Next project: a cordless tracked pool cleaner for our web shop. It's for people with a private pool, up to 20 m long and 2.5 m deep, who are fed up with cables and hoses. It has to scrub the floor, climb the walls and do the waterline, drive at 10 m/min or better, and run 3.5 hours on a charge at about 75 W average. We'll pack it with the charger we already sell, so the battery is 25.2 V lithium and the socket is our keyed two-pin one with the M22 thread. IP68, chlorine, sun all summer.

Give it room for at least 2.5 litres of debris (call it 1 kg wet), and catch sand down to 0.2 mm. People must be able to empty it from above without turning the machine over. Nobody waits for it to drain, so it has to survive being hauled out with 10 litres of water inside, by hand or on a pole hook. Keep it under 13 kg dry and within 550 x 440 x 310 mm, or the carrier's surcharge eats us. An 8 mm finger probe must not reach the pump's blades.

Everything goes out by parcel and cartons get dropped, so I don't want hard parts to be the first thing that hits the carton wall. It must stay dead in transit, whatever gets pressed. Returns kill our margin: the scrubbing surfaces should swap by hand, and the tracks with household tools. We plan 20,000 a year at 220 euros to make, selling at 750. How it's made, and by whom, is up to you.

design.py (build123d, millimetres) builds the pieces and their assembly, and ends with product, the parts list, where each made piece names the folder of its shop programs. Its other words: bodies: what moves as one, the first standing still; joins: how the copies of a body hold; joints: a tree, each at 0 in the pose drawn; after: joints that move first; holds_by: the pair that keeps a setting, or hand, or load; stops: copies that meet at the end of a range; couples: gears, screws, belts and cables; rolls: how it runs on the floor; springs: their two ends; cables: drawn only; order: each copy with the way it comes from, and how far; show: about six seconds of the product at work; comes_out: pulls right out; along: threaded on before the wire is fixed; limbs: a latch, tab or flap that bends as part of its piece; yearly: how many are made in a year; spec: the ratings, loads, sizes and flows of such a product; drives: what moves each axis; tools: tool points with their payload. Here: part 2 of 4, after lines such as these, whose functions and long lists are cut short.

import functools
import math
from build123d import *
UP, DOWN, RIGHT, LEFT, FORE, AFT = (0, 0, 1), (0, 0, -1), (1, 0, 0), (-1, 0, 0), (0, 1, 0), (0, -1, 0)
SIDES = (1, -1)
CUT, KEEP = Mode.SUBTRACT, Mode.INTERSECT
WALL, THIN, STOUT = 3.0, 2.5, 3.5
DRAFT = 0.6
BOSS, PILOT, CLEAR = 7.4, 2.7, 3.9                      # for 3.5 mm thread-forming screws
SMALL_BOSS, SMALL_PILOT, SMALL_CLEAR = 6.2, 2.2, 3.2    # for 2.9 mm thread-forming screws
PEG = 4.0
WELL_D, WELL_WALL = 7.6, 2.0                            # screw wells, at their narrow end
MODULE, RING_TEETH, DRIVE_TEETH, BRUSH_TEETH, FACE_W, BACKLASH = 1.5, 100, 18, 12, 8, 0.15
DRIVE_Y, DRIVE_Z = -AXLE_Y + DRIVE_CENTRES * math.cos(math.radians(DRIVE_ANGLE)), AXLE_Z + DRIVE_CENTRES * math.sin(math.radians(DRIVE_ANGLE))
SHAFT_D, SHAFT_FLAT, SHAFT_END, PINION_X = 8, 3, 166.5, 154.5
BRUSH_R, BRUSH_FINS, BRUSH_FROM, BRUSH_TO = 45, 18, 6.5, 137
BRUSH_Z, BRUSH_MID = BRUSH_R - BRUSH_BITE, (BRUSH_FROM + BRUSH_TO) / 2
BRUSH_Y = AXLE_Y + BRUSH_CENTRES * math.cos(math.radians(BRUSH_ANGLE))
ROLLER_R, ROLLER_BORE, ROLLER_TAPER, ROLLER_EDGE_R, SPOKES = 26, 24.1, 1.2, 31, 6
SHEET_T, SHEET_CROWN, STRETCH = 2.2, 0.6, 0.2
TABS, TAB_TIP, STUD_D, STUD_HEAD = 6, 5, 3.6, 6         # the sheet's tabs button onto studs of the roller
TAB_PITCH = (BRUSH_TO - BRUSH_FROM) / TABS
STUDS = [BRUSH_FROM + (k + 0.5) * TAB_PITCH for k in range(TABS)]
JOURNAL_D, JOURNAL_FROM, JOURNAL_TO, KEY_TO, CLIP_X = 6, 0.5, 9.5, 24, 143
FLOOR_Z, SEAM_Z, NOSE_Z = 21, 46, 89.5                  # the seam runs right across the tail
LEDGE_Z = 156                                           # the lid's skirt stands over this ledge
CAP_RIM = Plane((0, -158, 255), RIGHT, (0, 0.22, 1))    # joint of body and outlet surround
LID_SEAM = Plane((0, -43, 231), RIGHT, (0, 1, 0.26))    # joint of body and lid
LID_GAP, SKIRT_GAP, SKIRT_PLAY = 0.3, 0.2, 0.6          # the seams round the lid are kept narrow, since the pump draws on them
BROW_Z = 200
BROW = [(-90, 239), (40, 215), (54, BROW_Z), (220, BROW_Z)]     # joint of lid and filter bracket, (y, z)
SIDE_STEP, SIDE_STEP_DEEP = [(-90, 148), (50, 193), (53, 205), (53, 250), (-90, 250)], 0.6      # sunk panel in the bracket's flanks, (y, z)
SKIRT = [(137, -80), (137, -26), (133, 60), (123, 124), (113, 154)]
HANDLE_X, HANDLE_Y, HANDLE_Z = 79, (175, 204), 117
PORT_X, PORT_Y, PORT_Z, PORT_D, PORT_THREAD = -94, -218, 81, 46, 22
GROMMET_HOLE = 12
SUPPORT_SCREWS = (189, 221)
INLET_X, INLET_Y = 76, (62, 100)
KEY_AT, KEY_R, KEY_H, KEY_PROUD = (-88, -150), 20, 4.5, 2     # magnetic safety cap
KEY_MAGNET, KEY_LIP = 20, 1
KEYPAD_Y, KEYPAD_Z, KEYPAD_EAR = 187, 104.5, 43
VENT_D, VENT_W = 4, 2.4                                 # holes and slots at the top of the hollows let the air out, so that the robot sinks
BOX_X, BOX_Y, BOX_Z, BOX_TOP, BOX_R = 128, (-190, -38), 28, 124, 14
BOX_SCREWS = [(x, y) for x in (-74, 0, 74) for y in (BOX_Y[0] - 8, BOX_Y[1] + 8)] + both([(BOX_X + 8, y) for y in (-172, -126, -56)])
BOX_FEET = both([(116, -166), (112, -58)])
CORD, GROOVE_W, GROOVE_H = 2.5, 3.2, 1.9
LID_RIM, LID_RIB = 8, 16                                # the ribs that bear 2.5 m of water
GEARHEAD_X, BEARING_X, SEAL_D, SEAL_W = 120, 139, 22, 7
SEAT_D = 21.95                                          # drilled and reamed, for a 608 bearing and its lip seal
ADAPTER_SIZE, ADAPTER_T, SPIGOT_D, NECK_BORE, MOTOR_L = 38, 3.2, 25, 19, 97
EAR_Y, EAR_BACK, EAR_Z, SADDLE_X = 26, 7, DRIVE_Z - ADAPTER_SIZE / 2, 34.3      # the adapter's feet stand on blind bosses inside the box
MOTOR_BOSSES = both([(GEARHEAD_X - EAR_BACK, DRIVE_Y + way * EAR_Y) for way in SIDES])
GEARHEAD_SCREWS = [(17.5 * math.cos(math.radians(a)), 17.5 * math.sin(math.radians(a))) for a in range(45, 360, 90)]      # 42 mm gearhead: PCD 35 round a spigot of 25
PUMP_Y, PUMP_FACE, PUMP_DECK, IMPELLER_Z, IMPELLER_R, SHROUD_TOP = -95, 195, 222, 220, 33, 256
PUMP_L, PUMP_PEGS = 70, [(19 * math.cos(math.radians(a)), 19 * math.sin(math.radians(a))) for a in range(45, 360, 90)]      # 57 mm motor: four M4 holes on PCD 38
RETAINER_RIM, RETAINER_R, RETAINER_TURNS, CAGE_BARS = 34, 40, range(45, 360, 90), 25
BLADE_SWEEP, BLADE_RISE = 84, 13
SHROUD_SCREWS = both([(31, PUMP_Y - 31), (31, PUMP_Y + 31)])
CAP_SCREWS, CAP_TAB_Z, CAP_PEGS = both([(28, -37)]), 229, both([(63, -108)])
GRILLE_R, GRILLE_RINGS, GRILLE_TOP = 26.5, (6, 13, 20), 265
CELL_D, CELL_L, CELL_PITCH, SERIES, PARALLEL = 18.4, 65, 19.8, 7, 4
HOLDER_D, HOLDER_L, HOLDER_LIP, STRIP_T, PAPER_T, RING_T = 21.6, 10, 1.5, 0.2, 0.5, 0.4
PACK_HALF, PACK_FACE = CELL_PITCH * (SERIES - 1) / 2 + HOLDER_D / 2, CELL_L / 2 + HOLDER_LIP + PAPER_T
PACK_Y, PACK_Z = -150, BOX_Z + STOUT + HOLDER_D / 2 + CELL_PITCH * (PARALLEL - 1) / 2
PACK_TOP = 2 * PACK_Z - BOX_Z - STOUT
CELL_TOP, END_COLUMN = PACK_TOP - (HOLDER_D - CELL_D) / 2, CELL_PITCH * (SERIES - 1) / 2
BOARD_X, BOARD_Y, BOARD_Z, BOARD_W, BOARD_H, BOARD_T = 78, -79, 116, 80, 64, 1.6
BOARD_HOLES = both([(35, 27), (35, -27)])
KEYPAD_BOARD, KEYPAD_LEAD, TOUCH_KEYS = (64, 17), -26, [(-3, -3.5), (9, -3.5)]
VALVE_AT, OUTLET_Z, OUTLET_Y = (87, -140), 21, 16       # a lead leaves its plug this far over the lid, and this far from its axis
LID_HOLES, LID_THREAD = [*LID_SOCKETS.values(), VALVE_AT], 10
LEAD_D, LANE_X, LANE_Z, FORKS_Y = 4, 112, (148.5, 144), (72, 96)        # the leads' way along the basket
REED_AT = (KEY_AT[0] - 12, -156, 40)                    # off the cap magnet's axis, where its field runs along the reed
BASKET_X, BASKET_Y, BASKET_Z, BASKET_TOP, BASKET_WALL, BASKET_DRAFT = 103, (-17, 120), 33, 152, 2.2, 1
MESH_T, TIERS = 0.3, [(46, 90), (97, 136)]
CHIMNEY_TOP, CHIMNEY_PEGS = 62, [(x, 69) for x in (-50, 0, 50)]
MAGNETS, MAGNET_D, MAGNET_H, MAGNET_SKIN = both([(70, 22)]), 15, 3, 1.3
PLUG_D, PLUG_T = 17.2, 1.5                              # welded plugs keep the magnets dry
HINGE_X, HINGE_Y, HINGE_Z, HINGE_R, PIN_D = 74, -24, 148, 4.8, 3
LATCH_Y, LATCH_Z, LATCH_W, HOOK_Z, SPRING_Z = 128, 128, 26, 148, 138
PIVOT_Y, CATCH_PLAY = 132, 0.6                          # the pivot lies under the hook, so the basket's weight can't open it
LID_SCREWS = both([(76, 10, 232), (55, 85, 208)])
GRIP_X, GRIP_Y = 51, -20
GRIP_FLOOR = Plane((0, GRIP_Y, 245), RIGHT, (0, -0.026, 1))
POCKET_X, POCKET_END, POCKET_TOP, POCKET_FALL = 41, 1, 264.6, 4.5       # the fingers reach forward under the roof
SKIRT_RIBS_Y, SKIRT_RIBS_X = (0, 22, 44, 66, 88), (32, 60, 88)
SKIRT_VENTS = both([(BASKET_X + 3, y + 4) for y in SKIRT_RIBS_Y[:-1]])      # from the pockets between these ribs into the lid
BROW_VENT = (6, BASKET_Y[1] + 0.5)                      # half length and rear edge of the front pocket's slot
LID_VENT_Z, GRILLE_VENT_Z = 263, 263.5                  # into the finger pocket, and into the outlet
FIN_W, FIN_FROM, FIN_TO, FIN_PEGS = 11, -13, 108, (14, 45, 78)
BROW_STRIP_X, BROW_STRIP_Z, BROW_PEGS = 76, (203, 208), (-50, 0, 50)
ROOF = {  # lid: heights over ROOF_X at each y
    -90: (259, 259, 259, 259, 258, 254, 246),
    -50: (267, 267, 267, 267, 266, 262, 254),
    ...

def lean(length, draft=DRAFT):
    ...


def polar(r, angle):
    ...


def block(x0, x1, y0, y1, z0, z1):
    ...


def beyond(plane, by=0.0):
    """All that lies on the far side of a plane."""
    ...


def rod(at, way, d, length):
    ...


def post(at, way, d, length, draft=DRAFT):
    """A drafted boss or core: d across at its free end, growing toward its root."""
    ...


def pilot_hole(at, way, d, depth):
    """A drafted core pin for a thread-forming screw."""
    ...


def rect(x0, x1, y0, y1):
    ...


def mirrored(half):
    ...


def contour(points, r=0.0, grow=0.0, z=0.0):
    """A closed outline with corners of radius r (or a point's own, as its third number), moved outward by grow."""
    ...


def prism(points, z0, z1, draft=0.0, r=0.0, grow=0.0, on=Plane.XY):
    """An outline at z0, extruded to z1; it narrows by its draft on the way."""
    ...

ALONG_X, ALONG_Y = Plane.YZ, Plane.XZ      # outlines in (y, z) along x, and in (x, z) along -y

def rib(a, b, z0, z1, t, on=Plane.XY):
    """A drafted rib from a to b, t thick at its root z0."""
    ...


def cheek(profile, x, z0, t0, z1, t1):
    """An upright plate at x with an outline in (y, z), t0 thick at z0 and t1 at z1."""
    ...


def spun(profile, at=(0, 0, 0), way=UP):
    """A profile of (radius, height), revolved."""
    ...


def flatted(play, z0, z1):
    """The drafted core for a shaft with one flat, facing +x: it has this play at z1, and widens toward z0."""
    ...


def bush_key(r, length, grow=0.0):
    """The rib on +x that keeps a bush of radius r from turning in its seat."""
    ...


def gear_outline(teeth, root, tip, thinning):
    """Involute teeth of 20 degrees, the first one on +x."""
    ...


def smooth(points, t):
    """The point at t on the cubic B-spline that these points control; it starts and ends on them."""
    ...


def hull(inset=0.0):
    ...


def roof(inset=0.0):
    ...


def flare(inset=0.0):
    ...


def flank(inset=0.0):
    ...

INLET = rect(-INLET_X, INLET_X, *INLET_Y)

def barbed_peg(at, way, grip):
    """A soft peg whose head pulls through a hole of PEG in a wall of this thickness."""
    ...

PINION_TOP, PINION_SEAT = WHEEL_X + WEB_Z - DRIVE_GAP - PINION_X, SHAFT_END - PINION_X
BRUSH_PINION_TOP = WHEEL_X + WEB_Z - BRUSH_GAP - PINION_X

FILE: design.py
def pinion(teeth, recess, top):
    pitch = MODULE * teeth / 2
    with BuildPart() as gear:
        add(Solid.make_loft([Pos(Z=top - z) * gear_outline(teeth, pitch - 1.25 * MODULE - lean(z), pitch + MODULE - lean(z), BACKLASH + 2 * lean(z)).outer_wire() for z in (0, FACE_W)], True))
        add([post((0, 0, PINION_SEAT), DOWN, recess, 5), post((0, 0, PINION_SEAT + 2), UP, recess, 5)], mode=CUT)
        add(post((0, 0, 0), UP, 12.6, PINION_SEAT + 1))
        add([flatted(0.02, 0, PINION_SEAT), rod((0, 0, 0), UP, 4.4, 20), Solid.make_cone(4.6, 2.6, 2)], mode=CUT)
    return gear.part


def make_drive_pinion():
    return pinion(DRIVE_TEETH, 17.6, PINION_TOP)


def make_brush_pinion():
    return pinion(BRUSH_TEETH, 8.4, BRUSH_PINION_TOP)


# ---------------------------------------------------------------- brushes: z runs outward from the centre plane
def sheet_r(z):
    """The outside of the brush sheet, which is thickest in its middle."""
    return ROLLER_R + SHEET_T + SHEET_CROWN * (1 - abs(z - BRUSH_MID) / (BRUSH_MID - BRUSH_FROM))


def flood_windows(z0, z1):
    """Openings between the spokes at each end of a roller: it fills and drains at once."""
    r = ROLLER_BORE - 2.4
    window = prism([polar(9.5, -18), polar(r, -25), (r, 0, 15), polar(r, 25), polar(9.5, 18)], z0, z1, 2, 1.5)
    return [Rot(Z=360 * k / SPOKES) * window for k in range(SPOKES)]


def make_brush_roller():
    web = JOURNAL_TO + 0.5
    with BuildPart() as roller:
        with BuildSketch(Plane.XZ):
            Polygon((0, web), (23.2, web), (23.4, BRUSH_FROM - THIN), (ROLLER_EDGE_R, BRUSH_FROM - THIN), (ROLLER_EDGE_R, BRUSH_FROM - 0.3), (ROLLER_R, BRUSH_FROM), (ROLLER_R, BRUSH_TO),
                    (ROLLER_BORE, BRUSH_TO), (ROLLER_BORE - ROLLER_TAPER, web + THIN), (6.7, web + THIN), (6.5, KEY_TO), (0, KEY_TO), align=None)
        revolve(axis=Axis.Z)
        for z in STUDS:
            neck = sheet_r(z) + 0.05
            add(spun([(0, ROLLER_R - 0.5), (STUD_D / 2, ROLLER_R - 0.5), (STUD_D / 2, neck), (STUD_HEAD / 2, neck + 0.1), (STUD_HEAD / 2, neck + 0.8), (1.2, neck + 2), (0, neck + 2.1)], (0, 0, z), RIGHT))
        add([flatted(0.06, web, KEY_TO), *flood_windows(web, web + THIN)], mode=CUT)
    return roller.part


def sheet_joint():
    """The gap between the sheet's two edges, whose tabs reach past each other; in (y, z)."""
    ends = [BRUSH_FROM - 2, *(z + TAB_PITCH / 2 for z in STUDS[:-1]), BRUSH_TO + 2]
    edge = lambda by: [((-1) ** k * (TAB_TIP + 0.6) + by, z + (-1) ** (k + j) * by) for k in range(TABS) for j, z in ((1, ends[k]), (0, ends[k + 1]))]
    return edge(0.6) + edge(-0.6)[::-1]


def make_brush_sheet():     # it unbuttons and peels off by hand; its soft fins bend under about 3 N; it is moulded curled rather than flat
    start, end = BRUSH_FROM + 0.2, BRUSH_TO - 0.2
    fin = Solid.make_loft([contour([(ROLLER_R + 1, -0.8 - t), (BRUSH_R, -0.4 - t), (BRUSH_R, 0.4 + t), (ROLLER_R + 1, 0.8 + t)], z=z) for z, t in ((start, 0), (BRUSH_MID, 0.2), (end, 0))], True)
    fin &= prism([(0, start), (BRUSH_R - 6, start), (BRUSH_R + 0.1, start + 4), (BRUSH_R + 0.1, end - 4), (BRUSH_R - 6, end), (0, end)], -5, 5, on=ALONG_Y)
    with BuildPart() as sheet_:
        with BuildSketch(Plane.XZ):
            Polygon((ROLLER_R - STRETCH, start), *((sheet_r(z), z) for z in (start, BRUSH_MID, end)), (ROLLER_R - STRETCH, end), (ROLLER_R - STRETCH - SHEET_CROWN, BRUSH_MID), align=None)
        revolve(axis=Axis.Z)
        with PolarLocations(0, BRUSH_FINS - 1, 360 / BRUSH_FINS, 360 - 360 / BRUSH_FINS):     # the joint takes the place of one fin
            add(fin)
        add([prism(sheet_joint(), ROLLER_R - 3, ROLLER_EDGE_R, -1, on=ALONG_X),
             *(prism(rect(-STUD_D / 2, STUD_D / 2, z - 3.5, z + 3.5), ROLLER_R - 2, ROLLER_EDGE_R, -1, 1.6, on=ALONG_X) for z in STUDS)], mode=CUT)
    return sheet_.part


def make_roller_cap():
    top = BRUSH_TO + THIN
    with BuildPart() as cap:
        with BuildSketch(Plane.XZ):
            Polygon((4.15, BRUSH_TO - 4), (6.4, BRUSH_TO - 4), (6.5, BRUSH_TO), (ROLLER_BORE - 2, BRUSH_TO), (ROLLER_BORE - 1.9, BRUSH_TO - 8), (ROLLER_BORE - 0.5, BRUSH_TO - 8),
                    (ROLLER_BORE - 0.04, BRUSH_TO - 7), (ROLLER_BORE + 0.03, BRUSH_TO), (ROLLER_EDGE_R, BRUSH_TO), (ROLLER_EDGE_R, top), (6.5, top), (6.4, CLIP_X - 0.2), (4.04, CLIP_X - 0.2), align=None)
        revolve(axis=Axis.Z)
        add(flood_windows(top, BRUSH_TO), mode=CUT)
    return cap.part


AXLE_TAP, CLIP_GROOVE, CLIP_T = 11, 6, 0.7


def make_brush_axle():
    r, j = SHAFT_D / 2, JOURNAL_D / 2
    with BuildPart() as axle:
        with BuildSketch(Plane.XZ):
            Polygon((0, JOURNAL_FROM), (j - 0.5, JOURNAL_FROM), (j, JOURNAL_FROM + 0.5), (j, JOURNAL_TO), (r - 0.5, JOURNAL_TO), (r, JOURNAL_TO + 0.5),
                    (r, CLIP_X), (CLIP_GROOVE / 2, CLIP_X), (CLIP_GROOVE / 2, CLIP_X + CLIP_T + 0.1), (r, CLIP_X + CLIP_T + 0.1),      # groove for DIN 6799 - 6
                    (r, SHAFT_END - 0.5), (r - 0.5, SHAFT_END), (2, SHAFT_END), (2, SHAFT_END - AXLE_TAP), (1.65, SHAFT_END - AXLE_TAP), (1.65, SHAFT_END - AXLE_TAP - 2),
                    (0, SHAFT_END - AXLE_TAP - 3), align=None)
        revolve(axis=Axis.Z)
        add([block(SHAFT_FLAT, r + 1, -r, r, JOURNAL_TO - 1, KEY_TO), block(SHAFT_FLAT, r + 1, -r, r, PINION_X - 0.3, SHAFT_END + 1)], mode=CUT)
    return axle.part


def make_brush_bush():
    with BuildPart() as bush:
        with BuildSketch(Plane.XZ):
            Polygon((4.5, -2), (8, -2), (8, 0), (6.05, 0), (5.98, 7.2), (5.6, 8), (4.15, 8), (4.25, -1.6), align=None)
        revolve(axis=Axis.Z)
        add(bush_key(6, 6.5))
    return bush.part


def make_centre_support():
    foot = NOSE_Z - WALL
    with BuildPart() as support:
        add(prism([(BRUSH_Y - 8, BRUSH_Z - 8, 7), (BRUSH_Y + 8, BRUSH_Z - 8, 7), (SUPPORT_SCREWS[1] - 6, foot + 1), (SUPPORT_SCREWS[0] + 6, foot + 1)], -1.75, 1.75, on=ALONG_X))
        add(block(-4.75, 4.75, SUPPORT_SCREWS[0] - 5, SUPPORT_SCREWS[1] + 5, foot, NOSE_Z))
        add([post((side * (JOURNAL_TO - 0.3), BRUSH_Y, BRUSH_Z), (-side, 0, 0), 11.6, 8) for side in SIDES])
        add([*(post((0, BRUSH_Y, BRUSH_Z), way, JOURNAL_D + 0.3, 10) for way in (RIGHT, LEFT)), *(rod((0, y, foot), UP, CLEAR, WALL) for y in SUPPORT_SCREWS)], mode=CUT)
    return support.part


# ---------------------------------------------------------------- motor box and battery
BOX_PLAN = rect(-BOX_X, BOX_X, *BOX_Y)
FLANGE_W, FLANGE_T = 4.2, 4
STRIP_H, STRIP_W, STRIP_HOLE = 72, 12, 5
HOLDER_LIPS = [2 * k * CELL_PITCH - END_COLUMN - CELL_PITCH / 2 for k in range(4)] + [END_COLUMN + CELL_PITCH / 2]      # between the strips


def box_flange(z0, z1):
    """The outline that box and lid share: a rim with an ear for each screw."""
    with BuildPart() as flange:
        add(prism(BOX_PLAN, z0, z1, r=BOX_R, grow=FLANGE_W))
        for x, y in BOX_SCREWS:
            dx, dy = (math.copysign(1, x), 0) if abs(x) > BOX_X else (0, math.copysign(1, y - PUMP_Y))
            add(prism([(x - 7 * dx + 6 * dy, y - 7 * dy + 6 * dx), (x - 7 * dx - 6 * dy, y - 7 * dy - 6 * dx),
                       (x + 4.4 * dx - 4.4 * dy, y + 4.4 * dy - 4.4 * dx, 4), (x + 4.4 * dx + 4.4 * dy, y + 4.4 * dy + 4.4 * dx, 4)], z0, z1))
    return flange.part


def make_motor_box():       # no screw passes through its walls or its lid
    floor, boss_end, front = BOX_Z + STOUT, BEARING_X + 2 * SEAL_W, PACK_Y + PACK_FACE + 1.3
    with BuildPart() as box:
        add(prism(BOX_PLAN, BOX_TOP, BOX_Z, 1, BOX_R))
        fillet(box.faces().sort_by(Axis.Z)[0].edges(), 4)
        add(box_flange(BOX_TOP - FLANGE_T, BOX_TOP))
        add([post((x, y, BOX_TOP - 14), UP, BOSS, 11) for x, y in BOX_SCREWS])
        add(prism(BOX_PLAN, BOX_TOP + 1, floor, 1, BOX_R, -STOUT), mode=CUT)
        add(prism(BOX_PLAN, BOX_TOP - GROOVE_H, BOX_TOP + 1, r=BOX_R, grow=GROOVE_W - 1) - prism(BOX_PLAN, BOX_TOP - 3, BOX_TOP + 2, r=BOX_R, grow=-1), mode=CUT)
        for side in SIDES:      # gearhead seat, and the neck for bearing and lip seal
            out = (side, 0, 0)
            add(prism(rect(side * (GEARHEAD_X + ADAPTER_T - lean(DRIVE_Z - floor + 1)), side * (BOX_X - 1.8), DRIVE_Y - 20, DRIVE_Y + 20), floor - 1, DRIVE_Z + ADAPTER_SIZE / 2, DRAFT))
            add(post((side * boss_end, DRIVE_Y, DRIVE_Z), (-side, 0, 0), SEAL_D + 5, boss_end - BOX_X + 3))
            add(spun([(0, GEARHEAD_X), (NECK_BORE / 2, GEARHEAD_X), (NECK_BORE / 2 + 0.2, BEARING_X - 0.75), (SEAT_D / 2, BEARING_X),
                      (SEAT_D / 2, boss_end - 0.6), (SEAL_D / 2 + 0.5, boss_end), (0, boss_end)], (0, DRIVE_Y, DRIVE_Z), out), mode=CUT)
            add(rib((side * SADDLE_X, front), (side * SADDLE_X, DRIVE_Y + 16), floor - 1, DRIVE_Z - 14, 2) - rod((0, DRIVE_Y, DRIVE_Z), out, 37.1, 50))      # saddle under the motor's tail
        for x, y in MOTOR_BOSSES:
            add([post((x, y, EAR_Z), DOWN, BOSS, EAR_Z - floor + 1), rib((x, y), (math.copysign(BOX_X - 3.5, x), y), floor - 1, EAR_Z - 2, 2)])
            add([pilot_hole((x, y, EAR_Z), DOWN, PILOT, 12), post((x, y, EAR_Z - 15.5), DOWN, 3.2, EAR_Z - 15.5 - BOX_Z, 1)], mode=CUT)
        add([*(post((x, y, BOX_Z + 14), DOWN, BOSS, 12) for x, y in BOX_FEET), post(REED_AT, DOWN, SMALL_BOSS, 10),
             *(rib((x, BOX_Y[0] + 3.5), (x, BOX_Y[1] - 3.5), floor - 1, floor + 21, 2.6) for x in (PACK_HALF + 1.5, -PACK_HALF - 1.5)),       # battery cradle, and ribs against the water's pressure
             *(rib((x, BOX_Y[0] + 2), (x, PACK_Y - 18), floor - 1, PACK_TOP - 9, 2.6) for x in (PACK_HALF + 1.5, -PACK_HALF - 1.5)),
             *(rib((x, BOX_Y[0] + 2), (x, PACK_Y - PACK_FACE - 0.1), floor - 1, PACK_TOP - 5, 2.8) for x in HOLDER_LIPS[1:-1]),       # these bear on the holder's lips, clear of the strips
             rib((3.5 - BOX_X, front), (BOX_X - 3.5, front), floor - 1, floor + 20, 2.2),
             *(rib((x, front), (x, BOX_Y[1] - 3.5), floor - 1, floor + 16, 2) for x in (-48, -20, 20, 48))])
        add([*(pilot_hole((x, y, BOX_TOP), DOWN, PILOT, 12) for x, y in BOX_SCREWS), *(pilot_hole((x, y, BOX_Z), UP, PILOT, 12) for x, y in BOX_FEET), rod(REED_AT, DOWN, SMALL_PILOT, 9)], mode=CUT)
    return box.part


def make_motor_adapter():
    """A bracket that is screwed to the gearhead first. It centres it in the neck, takes up the draft of the box's wall, and stands on two slotted feet."""
    half, wide = ADAPTER_SIZE / 2, EAR_Y + 6
    with BuildPart() as adapter:
        add(prism([(-half, 0), (half, 0), (half, ADAPTER_T + lean(half)), (-half, ADAPTER_T - lean(half))], -wide, wide, on=ALONG_X))
        add(prism(mirrored([(wide, -half, 0), (wide, 6 - half), (half, 6), (half, half)]), 0, 4, 1, 4), mode=KEEP)
        add(spun([(0, 2), (NECK_BORE / 2 - 0.1, 2), (NECK_BORE / 2 - 0.15, 5.7), (NECK_BORE / 2 - 0.6, 6.2), (0, 6.2)]))
        for x in (EAR_Y, -EAR_Y):
            add(prism(rect(x - 6, x + 6, -half, WALL - half), 0, -EAR_BACK - 5, 0.5))
            add(prism([(x - CLEAR / 2, CLEAR / 2 - EAR_BACK, 1.9), (x + CLEAR / 2, CLEAR / 2 - EAR_BACK, 1.9), (x + CLEAR / 2 + 0.2, -15), (x - CLEAR / 2 - 0.2, -15)], half - 4, half + 1, on=ALONG_Y), mode=CUT)
        add([post((0, 0, 2.1), DOWN, SPIGOT_D + 0.3, 2.1), post((0, 0, 7), DOWN, 14, 7),
             *(spun([(0, 0), (1.6, 0), (1.6, WALL - 1.76), (3.36, WALL), (3.4, 4), (0, 4)], (x, y, 0)) for x, y in GEARHEAD_SCREWS)], mode=CUT)       # for ISO 10642 M3
    return adapter.part


def board_screws():
    return [(side * BOARD_X + x, BOARD_Y + y) for side in SIDES for x, y in BOARD_HOLES]


def retainer_screws():
    return [(x, PUMP_Y + y) for x, y in (polar(RETAINER_R, turn) for turn in RETAINER_TURNS)]


PAD_SIZE, PAD_T, PAD_SQUEEZED, PACK_PLAY = (10, 40), 6, 4.2, 0.3
TOWER_BORE = [(31.5, BOX_TOP - 1), (30.2, PUMP_FACE)]


def make_box_lid():
    top = BOX_TOP + WALL
    with BuildPart() as lid:
        add(box_flange(BOX_TOP, top))
        add(prism(BOX_PLAN, BOX_TOP + 1, BOX_TOP - 3, 5, BOX_R, -STOUT - 0.1) - prism(BOX_PLAN, BOX_TOP - 4, BOX_TOP + 2, 3, BOX_R, -STOUT - 1.7))      # pilot lip
        add(prism(BOX_PLAN, top - 1, top + LID_RIM, 1, BOX_R, 2.2) - prism(BOX_PLAN, top - 1, top + LID_RIM, -1, BOX_R, -0.2))       # the rim spreads the screws' pull over the seal
        for x, y in BOX_SCREWS:
            add([post((x, y, top + LID_RIM), DOWN, BOSS, LID_RIM + 1), rib((x, y), (min(max(x, -BOX_X - 1), BOX_X + 1), min(max(y, BOX_Y[0] - 1), BOX_Y[1] + 1)), top - 1, top + LID_RIM - 0.5, 2.6)])
        add([*(rib((x, BOX_Y[0] - 1), (x, BOX_Y[1] + 1), top - 1, top + LID_RIB, 2.2) for x in (-55, -20, 20, 55)),
             *(rib((side * x0, y), (side * x1, y), top - 1, top + LID_RIM - 0.5, 2) for side in SIDES for x0, x1, y in ((-2, 55, -158), (55, BOX_X + 1, -122), (30, BOX_X + 1, PUMP_Y), (55, BOX_X + 1, -66)))])
        add(spun([(0, top - 1), (34.5, top - 1), (33.2, PUMP_FACE + 1), (31.2, PUMP_FACE + WALL), (13.7, PUMP_FACE + WALL), (13.5, PUMP_FACE + WALL + SEAL_W), (0, PUMP_FACE + WALL + SEAL_W)], (0, PUMP_Y, 0)))
        add(spun([(0, BOX_TOP - 1), *TOWER_BORE, (9.62, PUMP_FACE), (9.62, PUMP_FACE + WALL), (SEAL_D / 2 - 0.02, PUMP_FACE + WALL),
                  (SEAL_D / 2 - 0.02, PUMP_FACE + 9.4), (SEAL_D / 2 + 0.5, PUMP_FACE + 10), (0, PUMP_FACE + 10)], (0, PUMP_Y, 0)), mode=CUT)
        add([*(post((x, y, BOARD_Z), UP, SMALL_BOSS, BOX_TOP - BOARD_Z + 1) for x, y in board_screws()),
             *(post((x, y, top + 11), DOWN, BOSS, 12) for x, y in retainer_screws()),
             *(post((x, PUMP_Y + y, PUMP_FACE - 4.5), UP, 3.1, 5) for x, y in PUMP_PEGS)])       # pegs take the pump motor's torque
        for side in SIDES:      # ribs press the battery's pads, stop its holders and hook over its front
            x, hook, face = side * END_COLUMN, side * (PACK_HALF - 3.3), PACK_Y + PACK_FACE + 0.1
            add([rib((x, PACK_Y - CELL_L / 2 + 1), (x, PACK_Y + CELL_L / 2 - 1), BOX_TOP + 1, PACK_TOP + PACK_PLAY, 2.4)
                 - prism(rect(x - 5, x + 5, PACK_Y - PAD_SIZE[1] / 2 - 1, PACK_Y + PAD_SIZE[1] / 2 + 1), CELL_TOP + PAD_SQUEEZED, CELL_TOP, -2),
                 *(rib((x - 5, PACK_Y + dy), (x + 5, PACK_Y + dy), BOX_TOP + 1, CELL_TOP + PAD_SQUEEZED, 2) for dy in (-15, -5, 5, 15)),
                 rib((hook, face - 15), (hook, face + 1), BOX_TOP + 1, PACK_TOP - 1.5, 2.4), prism(rect(hook - 3.3, hook + 3.3, face, face + 3.4), BOX_TOP + 1, PACK_TOP - 12, DRAFT)])
        add([*(post((x, y, BOX_TOP), UP, CLEAR, WALL + LID_RIM) for x, y in BOX_SCREWS), *(rod((x, y, BOX_TOP), UP, 12.2, WALL) for x, y in LID_HOLES),
             *(pilot_hole((x, y, BOX_TOP), UP, PILOT, 11) for x, y in retainer_screws()), *(pilot_hole((x, y, BOARD_Z), UP, SMALL_PILOT, 9) for x, y in board_screws())], mode=CUT)
    return lid.part


def make_pump_retainer():
    """A ring whose raised edge holds the pump motor up in its tower; z = 0 lies on the lid's underside."""
    with BuildPart() as retainer:
        with BuildSketch(Plane.XZ):
            Polygon((24, -WALL), (RETAINER_RIM - 0.1, -WALL), (RETAINER_RIM, 0), (27.1, 0), (27, PUMP_FACE - PUMP_L - BOX_TOP), (24.1, PUMP_FACE - PUMP_L - BOX_TOP), align=None)
        revolve(axis=Axis.Z)
        with PolarLocations(RETAINER_R, len(RETAINER_TURNS), RETAINER_TURNS[0]):
            add(prism([(-10, -8), (4.5, -4.5, 4), (4.5, 4.5, 4), (-10, 8)], 0, -WALL, 2))
            Hole(CLEAR / 2)
    return retainer.part


def make_cell_holder():
    """z = 0 is the plane of the cells' ends. They stop on its lips, and the strips lie sunk between these."""
    with BuildPart() as holder:
        with GridLocations(CELL_PITCH, CELL_PITCH, SERIES, PARALLEL):
            add(post((0, 0, HOLDER_LIP), DOWN, HOLDER_D - 2 * lean(HOLDER_L + HOLDER_LIP), HOLDER_L + HOLDER_LIP))
        with GridLocations(CELL_PITCH, CELL_PITCH, SERIES, PARALLEL):
            add(post((0, 0, 0), DOWN, CELL_D + 0.24, HOLDER_L), mode=CUT)       # for 18650 cells of up to 18.6, bedded in adhesive
        lip = (CELL_PITCH - STRIP_W) / 2 - 0.4
        add([prism(rect(a + lip, b - lip, -STRIP_H, STRIP_H), 0, HOLDER_LIP, -5) for a, b in zip(HOLDER_LIPS, HOLDER_LIPS[1:])], mode=CUT)
    return holder.part


PACK_COVER = [(-69, -39), (69, -39), (69, 39), (END_COLUMN + 3.6, 39), (END_COLUMN + 3.6, 23), (END_COLUMN - 12.4, 23), (END_COLUMN - 12.4, 39), (-69, 39)]
BARRIER, PAPER_R = rect(-48, 48, -21, 21), 1


def fish_paper(points):
    with BuildPart() as paper:
        with BuildSketch():
            Polygon(*points, align=None)
            fillet(vertices(), PAPER_R)
        extrude(amount=PAPER_T)
    return paper.part


def make_pack_cover():      # over the strips of one face, notched for its main lead
    return fish_paper(PACK_COVER)


def make_board_barrier():       # between the cells and their protection board
    return fish_paper(BARRIER)


def bus_strip(columns):
    with BuildPart() as strip:
        with BuildSketch():
            RectangleRounded(STRIP_W + (columns - 1) * CELL_PITCH, STRIP_H, 2)
            with GridLocations(0, CELL_PITCH, 1, PARALLEL - 1):
                Circle(STRIP_HOLE / 2, mode=CUT)
        extrude(amount=STRIP_T)
    return strip.part


def make_bus_strip():
    return bus_strip(2)


def make_end_strip():
    return bus_strip(1)


def make_battery_pad():
    with BuildPart() as pad:
        with BuildSketch():
            RectangleRounded(*PAD_SIZE, 2)
        extrude(amount=PAD_T)
    return pad.part


def bare_board(width, height, holes):
    with BuildPart() as board:
        with BuildSketch():
            Rectangle(width, height)
            for hole in holes:
                with Locations(hole):
                    Circle(SMALL_CLEAR / 2, mode=CUT)
        extrude(amount=BOARD_T)
    return board.part


def make_main_board():
    return bare_board(BOARD_W, BOARD_H, BOARD_HOLES)


def make_driver_board():
    return bare_board(BOARD_W, BOARD_H, BOARD_HOLES)


def make_panel_board():
    return bare_board(*KEYPAD_BOARD, [])

KEYPAD_PLAN, KEYPAD_BOARD_Z = rect(-KEYPAD_BOARD[0] / 2, KEYPAD_BOARD[0] / 2, -KEYPAD_BOARD[1] / 2, KEYPAD_BOARD[1] / 2), 3
KEYPAD_PLAY, KEYPAD_LEDGE = 0.3, 1


def make_panel_window():
    """The board is bonded all round onto a ledge: it is the floor on which the resin is poured."""
    high = HANDLE_Z - WALL - KEYPAD_Z
    with BuildPart() as window:
        add([prism(KEYPAD_PLAN, 0, high, 1, 0.5, 2.2), prism(rect(-30, 30, -8, 8), high - 1, high + WALL, 1, 4), prism(rect(-KEYPAD_EAR - 4.5, KEYPAD_EAR + 4.5, -4.5, 4.5), 0, THIN, r=4)])
        add([prism(KEYPAD_PLAN, 0, KEYPAD_BOARD_Z + BOARD_T, 1, grow=KEYPAD_PLAY), prism(KEYPAD_PLAN, 1, high - 1.6, 1, 2, 0.1 - KEYPAD_LEDGE),
             prism(rect(-30, 30, -8, 8), high - 2, high + WALL - 2, 1, 4, -1.8)], mode=CUT)
        add([rod((side * KEYPAD_EAR, 0, 0), UP, SMALL_CLEAR, THIN) for side in SIDES], mode=CUT)
    return window.part


def make_panel_potting():
    with BuildPart() as resin:
        add(prism(KEYPAD_PLAN, 0, KEYPAD_BOARD_Z, 1, grow=KEYPAD_PLAY - 0.02))
        with Locations((KEYPAD_LEAD, 0)):
            Hole(LEAD_D / 2)
    return resin.part


# ---------------------------------------------------------------- pump
def blade_stations():
    """Angle, height and thickness along a blade."""
    return [(BLADE_SWEEP * f, 1.5 + BLADE_RISE * f, t) for f, t in ((0, 1.4), (1 / 6, 2.3), (1 / 3, 2.8), (0.5, 3), (2 / 3, 2.8), (5 / 6, 2.3), (1, 1.4))]


def under_blade():
    """The room under one blade, up to its middle."""
    return Solid.make_loft([Wire.make_polygon([(*polar(r, angle), z) for r, z in ((9.2, -5), (38, -5), (38, top), (9.2, top))]) for angle, top, _ in blade_stations()])


IMPELLER_SEAT = 11


def make_impeller():
    high = BLADE_RISE + 3
    blade = Solid.make_loft([Wire.make_polygon([(*polar(r, angle), z + up * t * k / 2) for r, k, up in ((9.5, 1.15, -1), (IMPELLER_R, 0.8, -1), (IMPELLER_R, 0.8, 1), (9.5, 1.15, 1))])
                             for angle, z, t in blade_stations()])
    with BuildPart() as impeller:
        with BuildSketch(Plane.XZ):
            Polygon((0, 0), (6.1, 0), (6.3, IMPELLER_SEAT), (8.6, IMPELLER_SEAT), (8.8, 0), (11.1, 0), (10.9, high), (8.6, high), (8.5, IMPELLER_SEAT + THIN), (0, IMPELLER_SEAT + THIN), align=None)
        revolve(axis=Axis.Z)
        with PolarLocations(0, 3):
            add(under_blade() - post((0, 0, -1), UP, 21.2, high + 1), mode=CUT)      # here the hub's draft runs the other way
            add(blade)
        add([flatted(0.02, 0, IMPELLER_SEAT), rod((0, 0, 0), UP, 4.4, 20), Solid.make_cone(4.6, 2.6, 2)], mode=CUT)
    return impeller.part


SHROUD_R, SHROUD_KNEE = IMPELLER_R + 1.5, 240
FLOAT_PLAN, FLOAT_Z = rect(-68, 68, -172, -46), (BOX_TOP + WALL + LID_RIB, 186)


def make_impeller_cover():
    flange = PUMP_DECK + WALL
    with BuildPart() as cover:
        add(spun([(SHROUD_R + 1.4, PUMP_DECK - 7), (SHROUD_R + 2.6, PUMP_DECK - 7), (SHROUD_R + 3, PUMP_DECK), (48.5, PUMP_DECK), (48.5, flange), (SHROUD_R + 2.8, flange), (SHROUD_R + 2.5, SHROUD_KNEE + 1),
                  (GRILLE_R + THIN, SHROUD_TOP), (GRILLE_R, SHROUD_TOP), (SHROUD_R - 0.2, SHROUD_KNEE), (SHROUD_R + 0.1, PUMP_DECK - 4)], (0, PUMP_Y, 0)))
        add(spun([(0, SHROUD_TOP), (10, SHROUD_TOP), (9.8, SHROUD_KNEE + 2), (8, SHROUD_KNEE + 2), (7.8, SHROUD_TOP - 2), (0, SHROUD_TOP - 2)], (0, PUMP_Y, 0)))
        vane = rib((9, 0), (SHROUD_R, 0), SHROUD_TOP, SHROUD_KNEE + 3, 1.8) & Solid.make_cone(SHROUD_R + 1, GRILLE_R + 1, SHROUD_TOP - SHROUD_KNEE, Plane((0, 0, SHROUD_KNEE)))
        add([Pos(0, PUMP_Y) * Rot(Z=turn) * vane for turn in range(18, 360, 72)])
        bar = rib((SHROUD_R + 1.5, -2.15), (SHROUD_R + 1.5, 2.15), PUMP_DECK - 4.5, FLOAT_Z[1] + 0.3, 2.4)     # slots of 4.8 to 5.4 keep a child's fingers out; the cage also holds the float down
        add([Pos(0, PUMP_Y) * Rot(Z=18 + 360 * k / CAGE_BARS) * bar for k in range(CAGE_BARS)])
        for x, y in CAP_SCREWS:     # ears for the outlet surround's screws
            add(prism([(x - 6, -61), (x + 6, -61), (x + 4.5, y + 4.2, 4), (x - 4.5, y + 4.2, 4)], PUMP_DECK, flange))
            add([post((x, y, CAP_TAB_Z), DOWN, BOSS, 5), post((x, y, CAP_TAB_Z - 13), UP, BOSS, 7)])
        add([*(pilot_hole((x, y, CAP_TAB_Z), DOWN, PILOT, 11.5) for x, y in CAP_SCREWS), *(rod((x, y, PUMP_DECK), UP, CLEAR, WALL) for x, y in SHROUD_SCREWS)], mode=CUT)
    return cover.part


def make_foam_insert():
    low = PUMP_DECK + WALL
    with BuildPart() as foam:
        add(spun([(SHROUD_R + 2.7, low), (49, low), (48, SHROUD_TOP + 4), (GRILLE_R + 5, SHROUD_TOP + 4), (GRILLE_R + 5.2, SHROUD_TOP - 2), (SHROUD_R + 2.4, SHROUD_KNEE + 2)], (0, PUMP_Y, 0)))
        add([prism(rect(-60, 60, PUMP_Y + 24, PUMP_Y + 70), low - 1, SHROUD_TOP + 5, -1.5), *(post((x, y, low + 4), DOWN, 16, 5, 2) for x, y in SHROUD_SCREWS[::2])], mode=CUT)
    return foam.part


def make_float():       # with the side floats it leaves about 5 N of weight under water, midway between the axles, which the jet holds on a wall
    low, high = FLOAT_Z
    grips = [Pos(0, PUMP_Y) * Rot(Z=turn) * prism(rect(30, 45, -6, 6), high, low, 2) for turn in range(18, 360, 72)]
    with BuildPart() as foam:
        add(prism(FLOAT_PLAN, low, high, 2, 12))
        add(post((0, PUMP_Y, high), DOWN, 78, high - low, 2) - grips, mode=CUT)     # channels for the water that cools the pump's tower
        add(post((0, PUMP_Y, high), DOWN, 66, high - low, 1.2), mode=CUT)
    return foam.part


def make_outlet_surround():
    with BuildPart() as room:
        add(hull(WALL))
        add([beyond(LID_SEAM, -THIN), post((0, PUMP_Y, SHROUD_TOP + 0.5), UP, 2 * (GRILLE_R + THIN), 20), *(post((x, y, 238), UP, 5.7, 40) for x, y in CAP_PEGS)], mode=CUT)
    with BuildPart() as cap:
        add(hull())
        add(beyond(CAP_RIM) - beyond(LID_SEAM), mode=KEEP)
        add(room.part, mode=CUT)
        add([*(post((x, y, 238), UP, 5.7, 12) for x, y in CAP_PEGS),
             *(prism([(x - 6, -45), (x + 6, -45), (x + 4.5, y + 4.2, 4), (x - 4.5, y + 4.2, 4)], CAP_TAB_Z, CAP_TAB_Z + WALL) for x, y in CAP_SCREWS)])
        add([spun([(0, SHROUD_TOP), (GRILLE_R + 0.3, SHROUD_TOP), (GRILLE_R, GRILLE_TOP), (GRILLE_R + 0.2, GRILLE_TOP + 4), (0, GRILLE_TOP + 4)], (0, PUMP_Y, 0)),
             *(rod((x, y, CAP_TAB_Z), UP, CLEAR, WALL) for x, y in CAP_SCREWS), *(rod((x, y, 238), UP, 2.6, 23) for x, y in CAP_PEGS),
             *(prism(rect(side * (GRILLE_R - 1), side * (GRILLE_R + 4), PUMP_Y - VENT_W / 2, PUMP_Y + VENT_W / 2), GRILLE_VENT_Z, SHROUD_TOP, -1) for side in SIDES)], mode=CUT)
        add([spun([(r - 0.85, GRILLE_TOP), (r + 0.85, GRILLE_TOP), (r + 0.75, GRILLE_TOP - 5), (r - 0.75, GRILLE_TOP - 5)], (0, PUMP_Y, 0)) for r in GRILLE_RINGS])
        add([Pos(0, PUMP_Y) * Rot(Z=turn) * rib((GRILLE_RINGS[0], 0), (GRILLE_R + 1, 0), GRILLE_TOP, GRILLE_TOP - 6, 1.8) for turn in range(30, 360, 60)])
    return cap.part


# ---------------------------------------------------------------- filter unit
def over_brow(by=0.0):
    """All that lies over the joint of lid and bracket, lowered by this much."""
    return prism([*BROW, (220, 330), (-90, 330)], -200, 200, grow=by, on=ALONG_X)


def lid_body(inset=0.0):
    """The lid as a solid: flanks and roof meet in a crease, and the grip is sunk into its rear edge."""
    with BuildPart() as dome:
        add(flank(inset))
        add(roof(inset), mode=KEEP)
        add(prism([(-GRIP_X, -70), (GRIP_X, -70), (GRIP_X, 0, 9), (-GRIP_X, 0, 9)], -inset, 45, -3, grow=inset, on=GRIP_FLOOR), mode=CUT)
    return dome.part


def finger_pocket():
    """The room for four fingertips under the roof, in front of the grip; it widens toward its mouth."""
    back = GRIP_Y - 2

    def outline(y):
        x, z = POCKET_X - lean(y - back, 1), POCKET_TOP - (y - GRIP_Y) * math.tan(math.radians(POCKET_FALL))
        return ALONG_Y * contour([(-x, 230), (x, 230), (x, z, 4), (13, z + 0.4, 20), (0, z + 3, 8), (-13, z + 0.4, 20), (-x, z, 4)], z=-y)
    return Solid.make_loft([outline(back), outline(POCKET_END)], True) & beyond(GRIP_FLOOR)


def lid_vent():
    return post((0, POCKET_END + THIN + 1, LID_VENT_Z), AFT, VENT_D, THIN + 2)


def pocket_walls(thick):
    return prism([(-POCKET_X, -5), (POCKET_X, -5), (POCKET_X, POCKET_END - GRIP_Y, 1), (-POCKET_X, POCKET_END - GRIP_Y, 1)], -thick, 45, -2, grow=thick - 0.3, on=GRIP_FLOOR)


def crest(y):
    """The height of the lid's crest."""
    line = [(y_, (2 * z[0] + z[1]) / 3) for y_, z in ROOF.items()]
    return min((smooth(line, k / 100) for k in range(100 * len(line) - 99)), key=lambda p: abs(p[0] - y))[1]


def fin_strip(low, high, grow=0.0):
    """The band along the lid's crest, between two heights over it."""
    stations = [FIN_FROM - grow + (FIN_TO - FIN_FROM + 2 * grow) * k / 8 for k in range(9)]
    with BuildPart() as band:
        with BuildSketch(Plane.YZ):
            with BuildLine():
                under, over = (Spline(*((y, crest(y) + dz) for y in stations)) for dz in (low, high))
                Line(under @ 0, over @ 0)
                Line(under @ 1, over @ 1)
            make_face()
        extrude(amount=FIN_W / 2 + grow, both=True)
    return band.part


def brow_band(grow=0.0):
    low, high = BROW_STRIP_Z
    return prism(rect(-BROW_STRIP_X, BROW_STRIP_X, low, high), -160, -90, r=2, grow=grow, on=ALONG_Y)


def make_lid():
    with BuildPart() as room:
        add(lid_body(THIN))
        add([pocket_walls(THIN), *(post((x, y, z), UP, BOSS, 50) for x, y, z in LID_SCREWS)], mode=CUT)
    with BuildPart() as lid:
        add(lid_body())
        add(over_brow() & beyond(LID_SEAM, LID_GAP), mode=KEEP)
        add(room.part, mode=CUT)
        add([fin_strip(-1, 6, 0.2), brow_band(0.2) - flank(1), finger_pocket(), lid_vent()], mode=CUT)
        add([*(pilot_hole((x, y, z), UP, PILOT, 28) for x, y, z in LID_SCREWS),
             *(rod((0, y, crest(y) - 8), UP, PEG, 12) for y in FIN_PEGS),
             *(rod((x, 145, sum(BROW_STRIP_Z) / 2), AFT, 2.6, 25) for x in BROW_PEGS)], mode=CUT)
    return lid.part


def make_fin_strip():
    with BuildPart() as strip:
        add(fin_strip(-1, 1.6))
        add([post((0, y, crest(y) - 5), UP, PEG - 0.3, 5.3) for y in FIN_PEGS])
    return strip.part


def make_brow_strip():
    with BuildPart() as pegs:
        add([rod((x, 145, sum(BROW_STRIP_Z) / 2), AFT, 2.3, 25) for x in BROW_PEGS])
        add(flank(3.5), mode=CUT)
    with BuildPart() as strip:
        add(brow_band())
        add(flank(0.99), mode=CUT)
        add(pegs.part)
        add(flank(-0.8), mode=KEEP)
    return strip.part


BASKET_PLAN = rect(-BASKET_X, BASKET_X, *BASKET_Y)
DECK_SLOPE = math.degrees(math.atan2(BROW[1][1] - BROW[0][1], BROW[1][0] - BROW[0][0]))
DECK = Plane((0, *BROW[1]), RIGHT, (0, -math.sin(math.radians(DECK_SLOPE)), math.cos(math.radians(DECK_SLOPE))))
TOP_MESH = rect(-66, 66, -51, -4)


def bracket_body(inset=0.0):
    """The bracket as a solid: the skirt that flares onto the body's deck, sloped and stepped on top under the lid."""
    with BuildPart() as skirt:
        add(flare(inset))
        add(prism(mirrored(SKIRT), LEDGE_Z + SKIRT_GAP - 2 * inset, 240, 1, grow=-inset), mode=KEEP)
        add(over_brow(inset), mode=CUT)
    return skirt.part


def brow_shelf():
    """The slab that closes the lid's overhang from below."""
    return prism([(BROW[2][0] + 3, BROW_Z), (160, BROW_Z), (160, BROW_Z - 1.6), (BROW[2][0] + 3, BROW_Z - 2.8)], -140, 140, on=ALONG_X)


def make_filter_bracket():
    lug = [*((HINGE_Y + way * HINGE_R, HINGE_Z - HINGE_R, HINGE_R - 0.2) for way in (-1, 1)), (HINGE_Y + HINGE_R + 0.1, BASKET_TOP + 0.5),
           (BASKET_Y[0] + 1, BASKET_TOP + 1), (BASKET_Y[0] + 1, 235), (HINGE_Y - 5.8, 235)]
    lugs = [cheek(lug, side * HINGE_X, HINGE_Z - 6, 2.4, 236, 4.2) for side in SIDES]
    with BuildPart() as hanging:        # the wall that closes on the basket, the catch and the hinge lugs
        add(prism(BASKET_PLAN, BASKET_TOP, 235, -DRAFT, 6, -0.2))
        add(prism(BASKET_PLAN, BASKET_TOP - 1, 236, DRAFT, 6, -1.9), mode=CUT)
        add(prism(rect(-12, 12, LATCH_Y + 2.3, LATCH_Y + 4.8), HOOK_Z - 3.8, 190, -DRAFT))
        add(lugs)
    with BuildPart() as room:
        add(bracket_body(THIN))
        add(hanging.part, mode=CUT)
        add([*(rib((side * (BASKET_X - 1), y), (side * 140, y), 226, LEDGE_Z + 2, 2.4) for side in SIDES for y in SKIRT_RIBS_Y),       # ribs tie the skirt to that wall
             *(rib((side * x, BASKET_Y[1] - 1), (side * x, 156), 200, LEDGE_Z + 2, 1.9) for side in SIDES for x in SKIRT_RIBS_X)], mode=CUT)
    with BuildPart() as bracket:
        add(bracket_body())
        add(beyond(LID_SEAM, LID_GAP), mode=KEEP)
        add(prism(SIDE_STEP, -150, 150, on=ALONG_X) - flare(SIDE_STEP_DEEP), mode=CUT)
        add(flank() & brow_shelf())
        add([post((x, y, z), DOWN, WELL_D + 2 * WELL_WALL, z - (BROW_Z if y > BROW[2][0] else 220) + 1.5) for x, y, z in LID_SCREWS])
        add(room.part, mode=CUT)
        add([hanging.part & block(-150, 150, -60, 150, 100, LEDGE_Z + 1), *(lug & block(-150, 150, -60, 0, LEDGE_Z, BROW_Z) for lug in lugs)])
        add([*(prism(rect(x0, x1, -70, BASKET_Y[0] - 3), 215, 245) for x0, x1 in ((-68, 68), (80, 98), (-98, -80))), prism(rect(-98, 98, -70, HINGE_Y - 6.5), 215, 245),
             *(prism(rect(x - 19, x + 19, -47, -8), -4, 1, r=3, on=DECK) for x in (-43, 0, 43)),
             *(post((x, y, z - THIN), DOWN, WELL_D, 16) for x, y, z in LID_SCREWS), *(rod((x, y, z), DOWN, CLEAR, 4) for x, y, z in LID_SCREWS),
             *(rod((x, y, BROW_Z - 4), UP, VENT_D, 30) for x, y in SKIRT_VENTS), block(-BROW_VENT[0], BROW_VENT[0], BROW_VENT[1], BROW_VENT[1] + VENT_W, BROW_Z - 3, BROW_Z + 1),
             block(-9, 9, LATCH_Y + 1, LATCH_Y + 7, HOOK_Z - CATCH_PLAY, HOOK_Z + 6.5),
             *(rod((side * HINGE_X - 4, HINGE_Y, HINGE_Z), RIGHT, PIN_D + 0.25, 8) for side in SIDES)], mode=CUT)
    return bracket.part


def basket_wall(name):
    """The inside of one of the basket's walls: x across it, y up from the floor of the pool, z into the basket."""
    s, c = math.sin(math.radians(BASKET_DRAFT)), math.cos(math.radians(BASKET_DRAFT))
    x, y = {"right": (1, 0), "left": (-1, 0), "rear": (0, -1)}[name]
    inward = BASKET_WALL + lean(BASKET_TOP, BASKET_DRAFT)
    return Plane((x * (BASKET_X - inward), BASKET_Y[0] + inward if y else sum(BASKET_Y) / 2, 0), (y, -x, 0), (-x * c, -y * c, s))


SIDE_MESH, REAR_MESH = rect(-60, 60, TIERS[0][0] - 4, TIERS[1][1] + 4), rect(-94, 94, TIERS[0][0] - 4, TIERS[1][1] + 4)


def make_basket():
    front = BASKET_Y[1]
    with BuildPart() as basket:
        add(prism(BASKET_PLAN, BASKET_TOP, BASKET_Z, BASKET_DRAFT, 6))
        add([*(cheek([(front - 2, BASKET_TOP), (front + 6, BASKET_TOP), (front + 4, 90), (front - 2, 66)], side * 82, 60, 1.2, BASKET_TOP, 2.8) for side in SIDES),     # guide ribs
             *(cheek([(front - 2, BASKET_TOP), (PIVOT_Y + 6, BASKET_TOP), (PIVOT_Y + 5, LATCH_Z - 6, 4), (front - 2, LATCH_Z - 12)], side * (LATCH_W / 2 + 2), 110, 2.8, BASKET_TOP, 3.5) for side in SIDES),
             *(cheek([(BASKET_Y[0] + 2, BASKET_TOP), (HINGE_Y - 4, BASKET_TOP, 3.5), (HINGE_Y - 3.8, HINGE_Z - 4, 3), (BASKET_Y[0] + 2, HINGE_Z - 9)], side * HINGE_X + dx, 138, 3.2, BASKET_TOP, 3.5)
               for side in SIDES for dx in (-3.5, 3.5)),
             prism(rect(6 - BASKET_X, BASKET_X - 6, BASKET_Y[0] - 1.3, BASKET_Y[0] + 2), BASKET_TOP, TIERS[1][1] + 1, BASKET_DRAFT),       # the rail that carries the hinges
             *(prism(rect(x - 24, x + 24, front - 2, front + 1.3), BASKET_TOP, BASKET_TOP - 11, BASKET_DRAFT) for x in (-48, 48)),       # rails along the front rim
             post((0, front + 2, SPRING_Z), AFT, 3.8, 4)])
        add(prism(BASKET_PLAN, BASKET_TOP, BASKET_Z + BASKET_WALL, BASKET_DRAFT, 6, -BASKET_WALL), mode=CUT)
        add([prism(INLET, BASKET_Z + 1, CHIMNEY_TOP, 1, 6), *(post((x, y, BASKET_Z + MAGNET_SKIN + MAGNET_H + PLUG_T), DOWN, PLUG_D + 3, 4.5) for x, y in MAGNETS)])
        add([prism(INLET, BASKET_Z, CHIMNEY_TOP - BASKET_WALL, 1, 6, -BASKET_WALL),
             prism(rect(-INLET_X + 6, INLET_X - 6, INLET_Y[0] + 13, INLET_Y[1] - 4), CHIMNEY_TOP - 4, CHIMNEY_TOP + 1, r=3),
             *(rod((x, y, CHIMNEY_TOP), DOWN, PEG, 4) for x, y in CHIMNEY_PEGS), *(rod((x, y, BASKET_Z + MAGNET_SKIN + z), UP, d, 5) for x, y in MAGNETS for z, d in ((0, MAGNET_D + 0.3), (MAGNET_H, PLUG_D + 0.1))),
             *(prism(rect(x0, x1, *tier), -4, 1, r=3, on=basket_wall(name)) for tier in TIERS for name in ("right", "left") for x0, x1 in ((-56, -3), (3, 56))),
             *(prism(rect(x - 28, x + 28, *tier), -4, 1, r=3, on=basket_wall("rear")) for tier in TIERS for x in (-62, 0, 62)),
             rod((-25, PIVOT_Y, LATCH_Z), RIGHT, PIN_D - 0.06, 50), *(rod((side * HINGE_X - 8, HINGE_Y, HINGE_Z), RIGHT, PIN_D - 0.06, 16) for side in SIDES)], mode=CUT)
    return basket.part


def make_magnet_plug():     # drawn as welded, its energy director melted away
    with BuildPart() as plug:
        Cylinder(PLUG_D / 2, PLUG_T, align=(Align.CENTER, Align.CENTER, Align.MIN))
        chamfer(plug.edges().group_by(Axis.Z)[-1], 0.3)
    return plug.part


def mesh_panel(points):     # woven 180 micron mesh, drawn as a plain sheet
    with BuildPart() as mesh:
        with BuildSketch():
            Polygon(*points, align=None)
        extrude(amount=MESH_T)
    return mesh.part


def make_side_mesh():
    return mesh_panel(SIDE_MESH)


def make_rear_mesh():
    return mesh_panel(REAR_MESH)


def make_top_mesh():
    return mesh_panel(TOP_MESH)


def make_inlet_flap():
    with BuildPart() as flap:
        add(prism(rect(-INLET_X + 2, INLET_X - 2, INLET_Y[0] + 2, INLET_Y[1] - 1), CHIMNEY_TOP, CHIMNEY_TOP + 1.5, r=4))
        add([barbed_peg((x, y, CHIMNEY_TOP), DOWN, BASKET_WALL) for x, y in CHIMNEY_PEGS])
    return flap.part


SPRING_FROM, SPRING_TO = BASKET_Y[1] - lean(BASKET_TOP - SPRING_Z - 3, BASKET_DRAFT), LATCH_Y + 2


def make_latch():
    """x across, y up from the pivot, z toward the basket."""
    hook, pad, pivot, heel = HOOK_Z - LATCH_Z, SPRING_Z - LATCH_Z, LATCH_Y - PIVOT_Y, LATCH_Y - BASKET_Y[1] + lean(BASKET_TOP - LATCH_Z + 33, BASKET_DRAFT)
    with BuildPart() as latch:
        with BuildSketch(Plane.XY.offset(-1.5)):
            Polygon((-10, -24), (10, -24), (10, 4), (8, 8), (8, hook + 5), (-8, hook + 5), (-8, 8), (-10, 4), align=None)
            with Locations((0, -36)):       # half-round grip
                Circle(17)
                Rectangle(40, 20, align=(Align.CENTER, Align.MAX), mode=CUT)
        extrude(amount=3)
        add([prism([(-3.7, 0), (-3.6, 1), (3.6, 1), (3.7, 0), (3.5, pivot - 3.6, 3.3), (-3.5, pivot - 3.6, 3.3)], -LATCH_W / 2, LATCH_W / 2, on=ALONG_X), post((0, pad, -5), UP, 11, 4),
             prism([(hook, -1), (hook, -4.8), (hook + 1.2, -4.8), (hook + 4.8, -1)], -7.5, 7.5, on=ALONG_X),
             *(rib((x, -20), (x, -3), -1, -3.8, 1.6) for x in (-8, -3, 3, 8)), rib((-8, -34), (8, -34), 1, heel, 2.4),
             spun([(0, -1), (7, -1), (6.6, -3), (4, -4.2), (0, -4.4)], (0, -28, 0))])
        add([rod((-15, 0, pivot), RIGHT, PIN_D + 0.25, 30), post((0, pad, LATCH_Y - SPRING_TO), UP, 7.4, 5),
             post((0, -28, -1.6), UP, 8, 4),
             *(block(-3.5, 3.5, pad + dy - 0.5, pad + dy + 0.5, -6, -4.5) for dy in (-2.5, 0, 2.5))], mode=CUT)
    return latch.part


SPRING_D, SPRING_WIRE = 6, 0.6


def make_latch_spring():
    with BuildPart() as spring:
        with BuildSketch():
            Circle(SPRING_D / 2)
            Circle(SPRING_D / 2 - SPRING_WIRE, mode=CUT)
        extrude(amount=SPRING_TO - SPRING_FROM)
    return spring.part


# ---------------------------------------------------------------- caps: z points out of the robot
def loop_grip(z, radius, thick, sunk=0.0):
    """An arch that stands on the face at z, its centre sunk this far under it."""
    return Solid.make_torus(radius, thick / 2, Plane((0, 0, z - sunk), RIGHT, FORE)) & block(-30, 30, -9, 9, z - 1, z + 30)


SOCKET_MOUTH = 16


def make_port_cover():
    with BuildPart() as cover:
        with BuildSketch(Plane.XZ):
            Polygon((0, 2), (5.6, 2), (5.8, -6), (SOCKET_MOUTH / 2 - 0.6, -6), (SOCKET_MOUTH / 2 + 0.3, -5), (SOCKET_MOUTH / 2 + 0.4, 2), (15.3, 2), (15.5, 0),
                    (PORT_D / 2, 0), (PORT_D / 2, 3), (PORT_D / 2 - 2, 5), (0, 5), align=None)
        revolve(axis=Axis.Z)
        add([prism(rect(-18.5, 18.5, -7.5, 7.5), 4, 9.5, 4, 3), loop_grip(9.5, 11, 9)])
        add(rod((0, 13, 2), UP, 4, 4), mode=CUT)      # eye for a tether
    return cover.part


def make_magnetic_cap():
    with BuildPart() as cap:
        add(post((0, 0, -KEY_H), UP, 2 * KEY_R + 0.9, KEY_H + KEY_PROUD))
        add(loop_grip(KEY_PROUD, 15.5, 4, 7))
        add([rod((0, 0, KEY_LIP - KEY_H), UP, KEY_MAGNET, MAGNET_H), rod((0, 0, -KEY_H), UP, 12, KEY_LIP)], mode=CUT)      # the magnet is moulded in, and magnetised afterwards
    return cap.part


# ---------------------------------------------------------------- bought parts
def turned(profile, *holes):
    with BuildPart() as part:
        add(spun(profile))
        if holes:
            add(list(holes), mode=CUT)
    return part.part


def ring(bore, outside, width):
    return turned([(bore / 2, 0), (outside / 2, 0), (outside / 2, width), (bore / 2, width)])


def screw(d, length, head, high, point):
    cross = [block(-a, a, -b, b, high / 2, high + 1) for a, b in ((0.28 * head, 0.06 * head), (0.06 * head, 0.28 * head))]
    return turned([(0, -length), (d / 2 - point / 2, -length), (d / 2, point - length), (d / 2, 0), (head / 2, 0), (head / 2, high / 2), (head / 3, high), (0, high)], *cross)


def make_screw():
    return screw(3.5, 13, 6.6, 2.9, 2.8)


def make_long_screw():
    return screw(3.5, 19, 6.6, 2.9, 2.8)


def make_small_screw():
    return screw(2.9, 9.5, 5.5, 2.4, 2.3)


def make_axle_screw():
    return screw(4.2, 16, 8, 3.5, 3.4)


def make_gearhead_screw():
    return turned([(0, -10), (1.2, -10), (1.5, -9.7), (1.5, -1.86), (3.36, 0), (0, 0)], prism([polar(1.15, a) for a in range(0, 360, 60)], -1.3, 1))


def make_shaft_screw():
    return turned([(0, -10), (1.6, -10), (2, -9.5), (2, 0), (3.8, 0), (3.8, 0.4), (3, 1.5), (1.6, 2.2), (0, 2.2)], prism([polar(1.44, a) for a in range(0, 360, 60)], 0.9, 3))


def hex_nut(thread, flats, thick):
    with BuildPart() as nut:
        with BuildSketch():
            RegularPolygon(flats / 2, 6, major_radius=False)
            Circle(thread / 2, mode=CUT)
        extrude(amount=thick)
    return nut.part


def make_lid_socket():      # its lead's plug passes through the lid's hole and the nut; the O-ring under its hexagon is left out
    with BuildPart() as socket:
        add([hex_nut(5, 15, 3.5), spun([(0, -LID_THREAD), (6, -LID_THREAD), (6, 0.5), (4, 0.5), (4, 10.5), (3.6, 11), (0, 11)])])
    return socket.part


def make_lead_plug():
    with BuildPart() as plug:
        add([spun([(4, 4.5), (5.2, 4.5), (5.2, 14), (4.8, 14), (4.8, OUTLET_Z + 3), (3, OUTLET_Z + 5), (0, OUTLET_Z + 5), (0, 11), (4, 11)]), post((0, OUTLET_Y, OUTLET_Z), AFT, 6, OUTLET_Y, 4)])
    return plug.part


def make_sensor_plug():
    return turned([(3, 0), (4.5, 0), (4.5, 11), (3, SENSOR_PLUG_L), (0, SENSOR_PLUG_L), (0, 6), (3, 6)])


def make_relief_valve():        # the O-ring under its hexagon and its sprung poppet are left out
    with BuildPart() as valve:
        add([hex_nut(5, 15, 3.5), spun([(2.5, -LID_THREAD), (6, -LID_THREAD), (6, 0.5), (7, 0.5), (7, 9), (5.5, 10.5), (0, 10.5), (0, 4), (2.5, 4)])])
    return valve.part


def make_grommet():
    r = GROMMET_HOLE / 2
    return turned([(LEAD_D / 2, -1.8), (r - 0.6, -1.8), (r + 0.7, 0), (r + 0.15, 0), (r + 0.15, STOUT), (r + 2, STOUT), (r + 2, STOUT + 1.5), (LEAD_D / 2, STOUT + 1.5)])


def make_heat_filler():
    (r0, z0), (r1, z1) = TOWER_BORE
    low = BOX_TOP + 6
    return turned([(28.5, low), (r0 + (r1 - r0) * (low - z0) / (z1 - z0), low), (r1, z1), (27.5, z1), (28.5, z1 - 1)])


def make_pin(length):       # only its last 3 mm are knurled, and bite in the outer cheek; the knurl is drawn plain
    return turned([(0, 0), (1.2, 0), (1.5, 0.3), (1.5, length - 3.2), (1.52, length - 3), (1.52, length - 0.3), (1.2, length), (0, length)])


def make_magnet(d):
    return turned([(0, 0), (d / 2 - 0.15, 0), (d / 2, 0.2), (d / 2, MAGNET_H - 0.2), (d / 2 - 0.15, MAGNET_H), (0, MAGNET_H)])
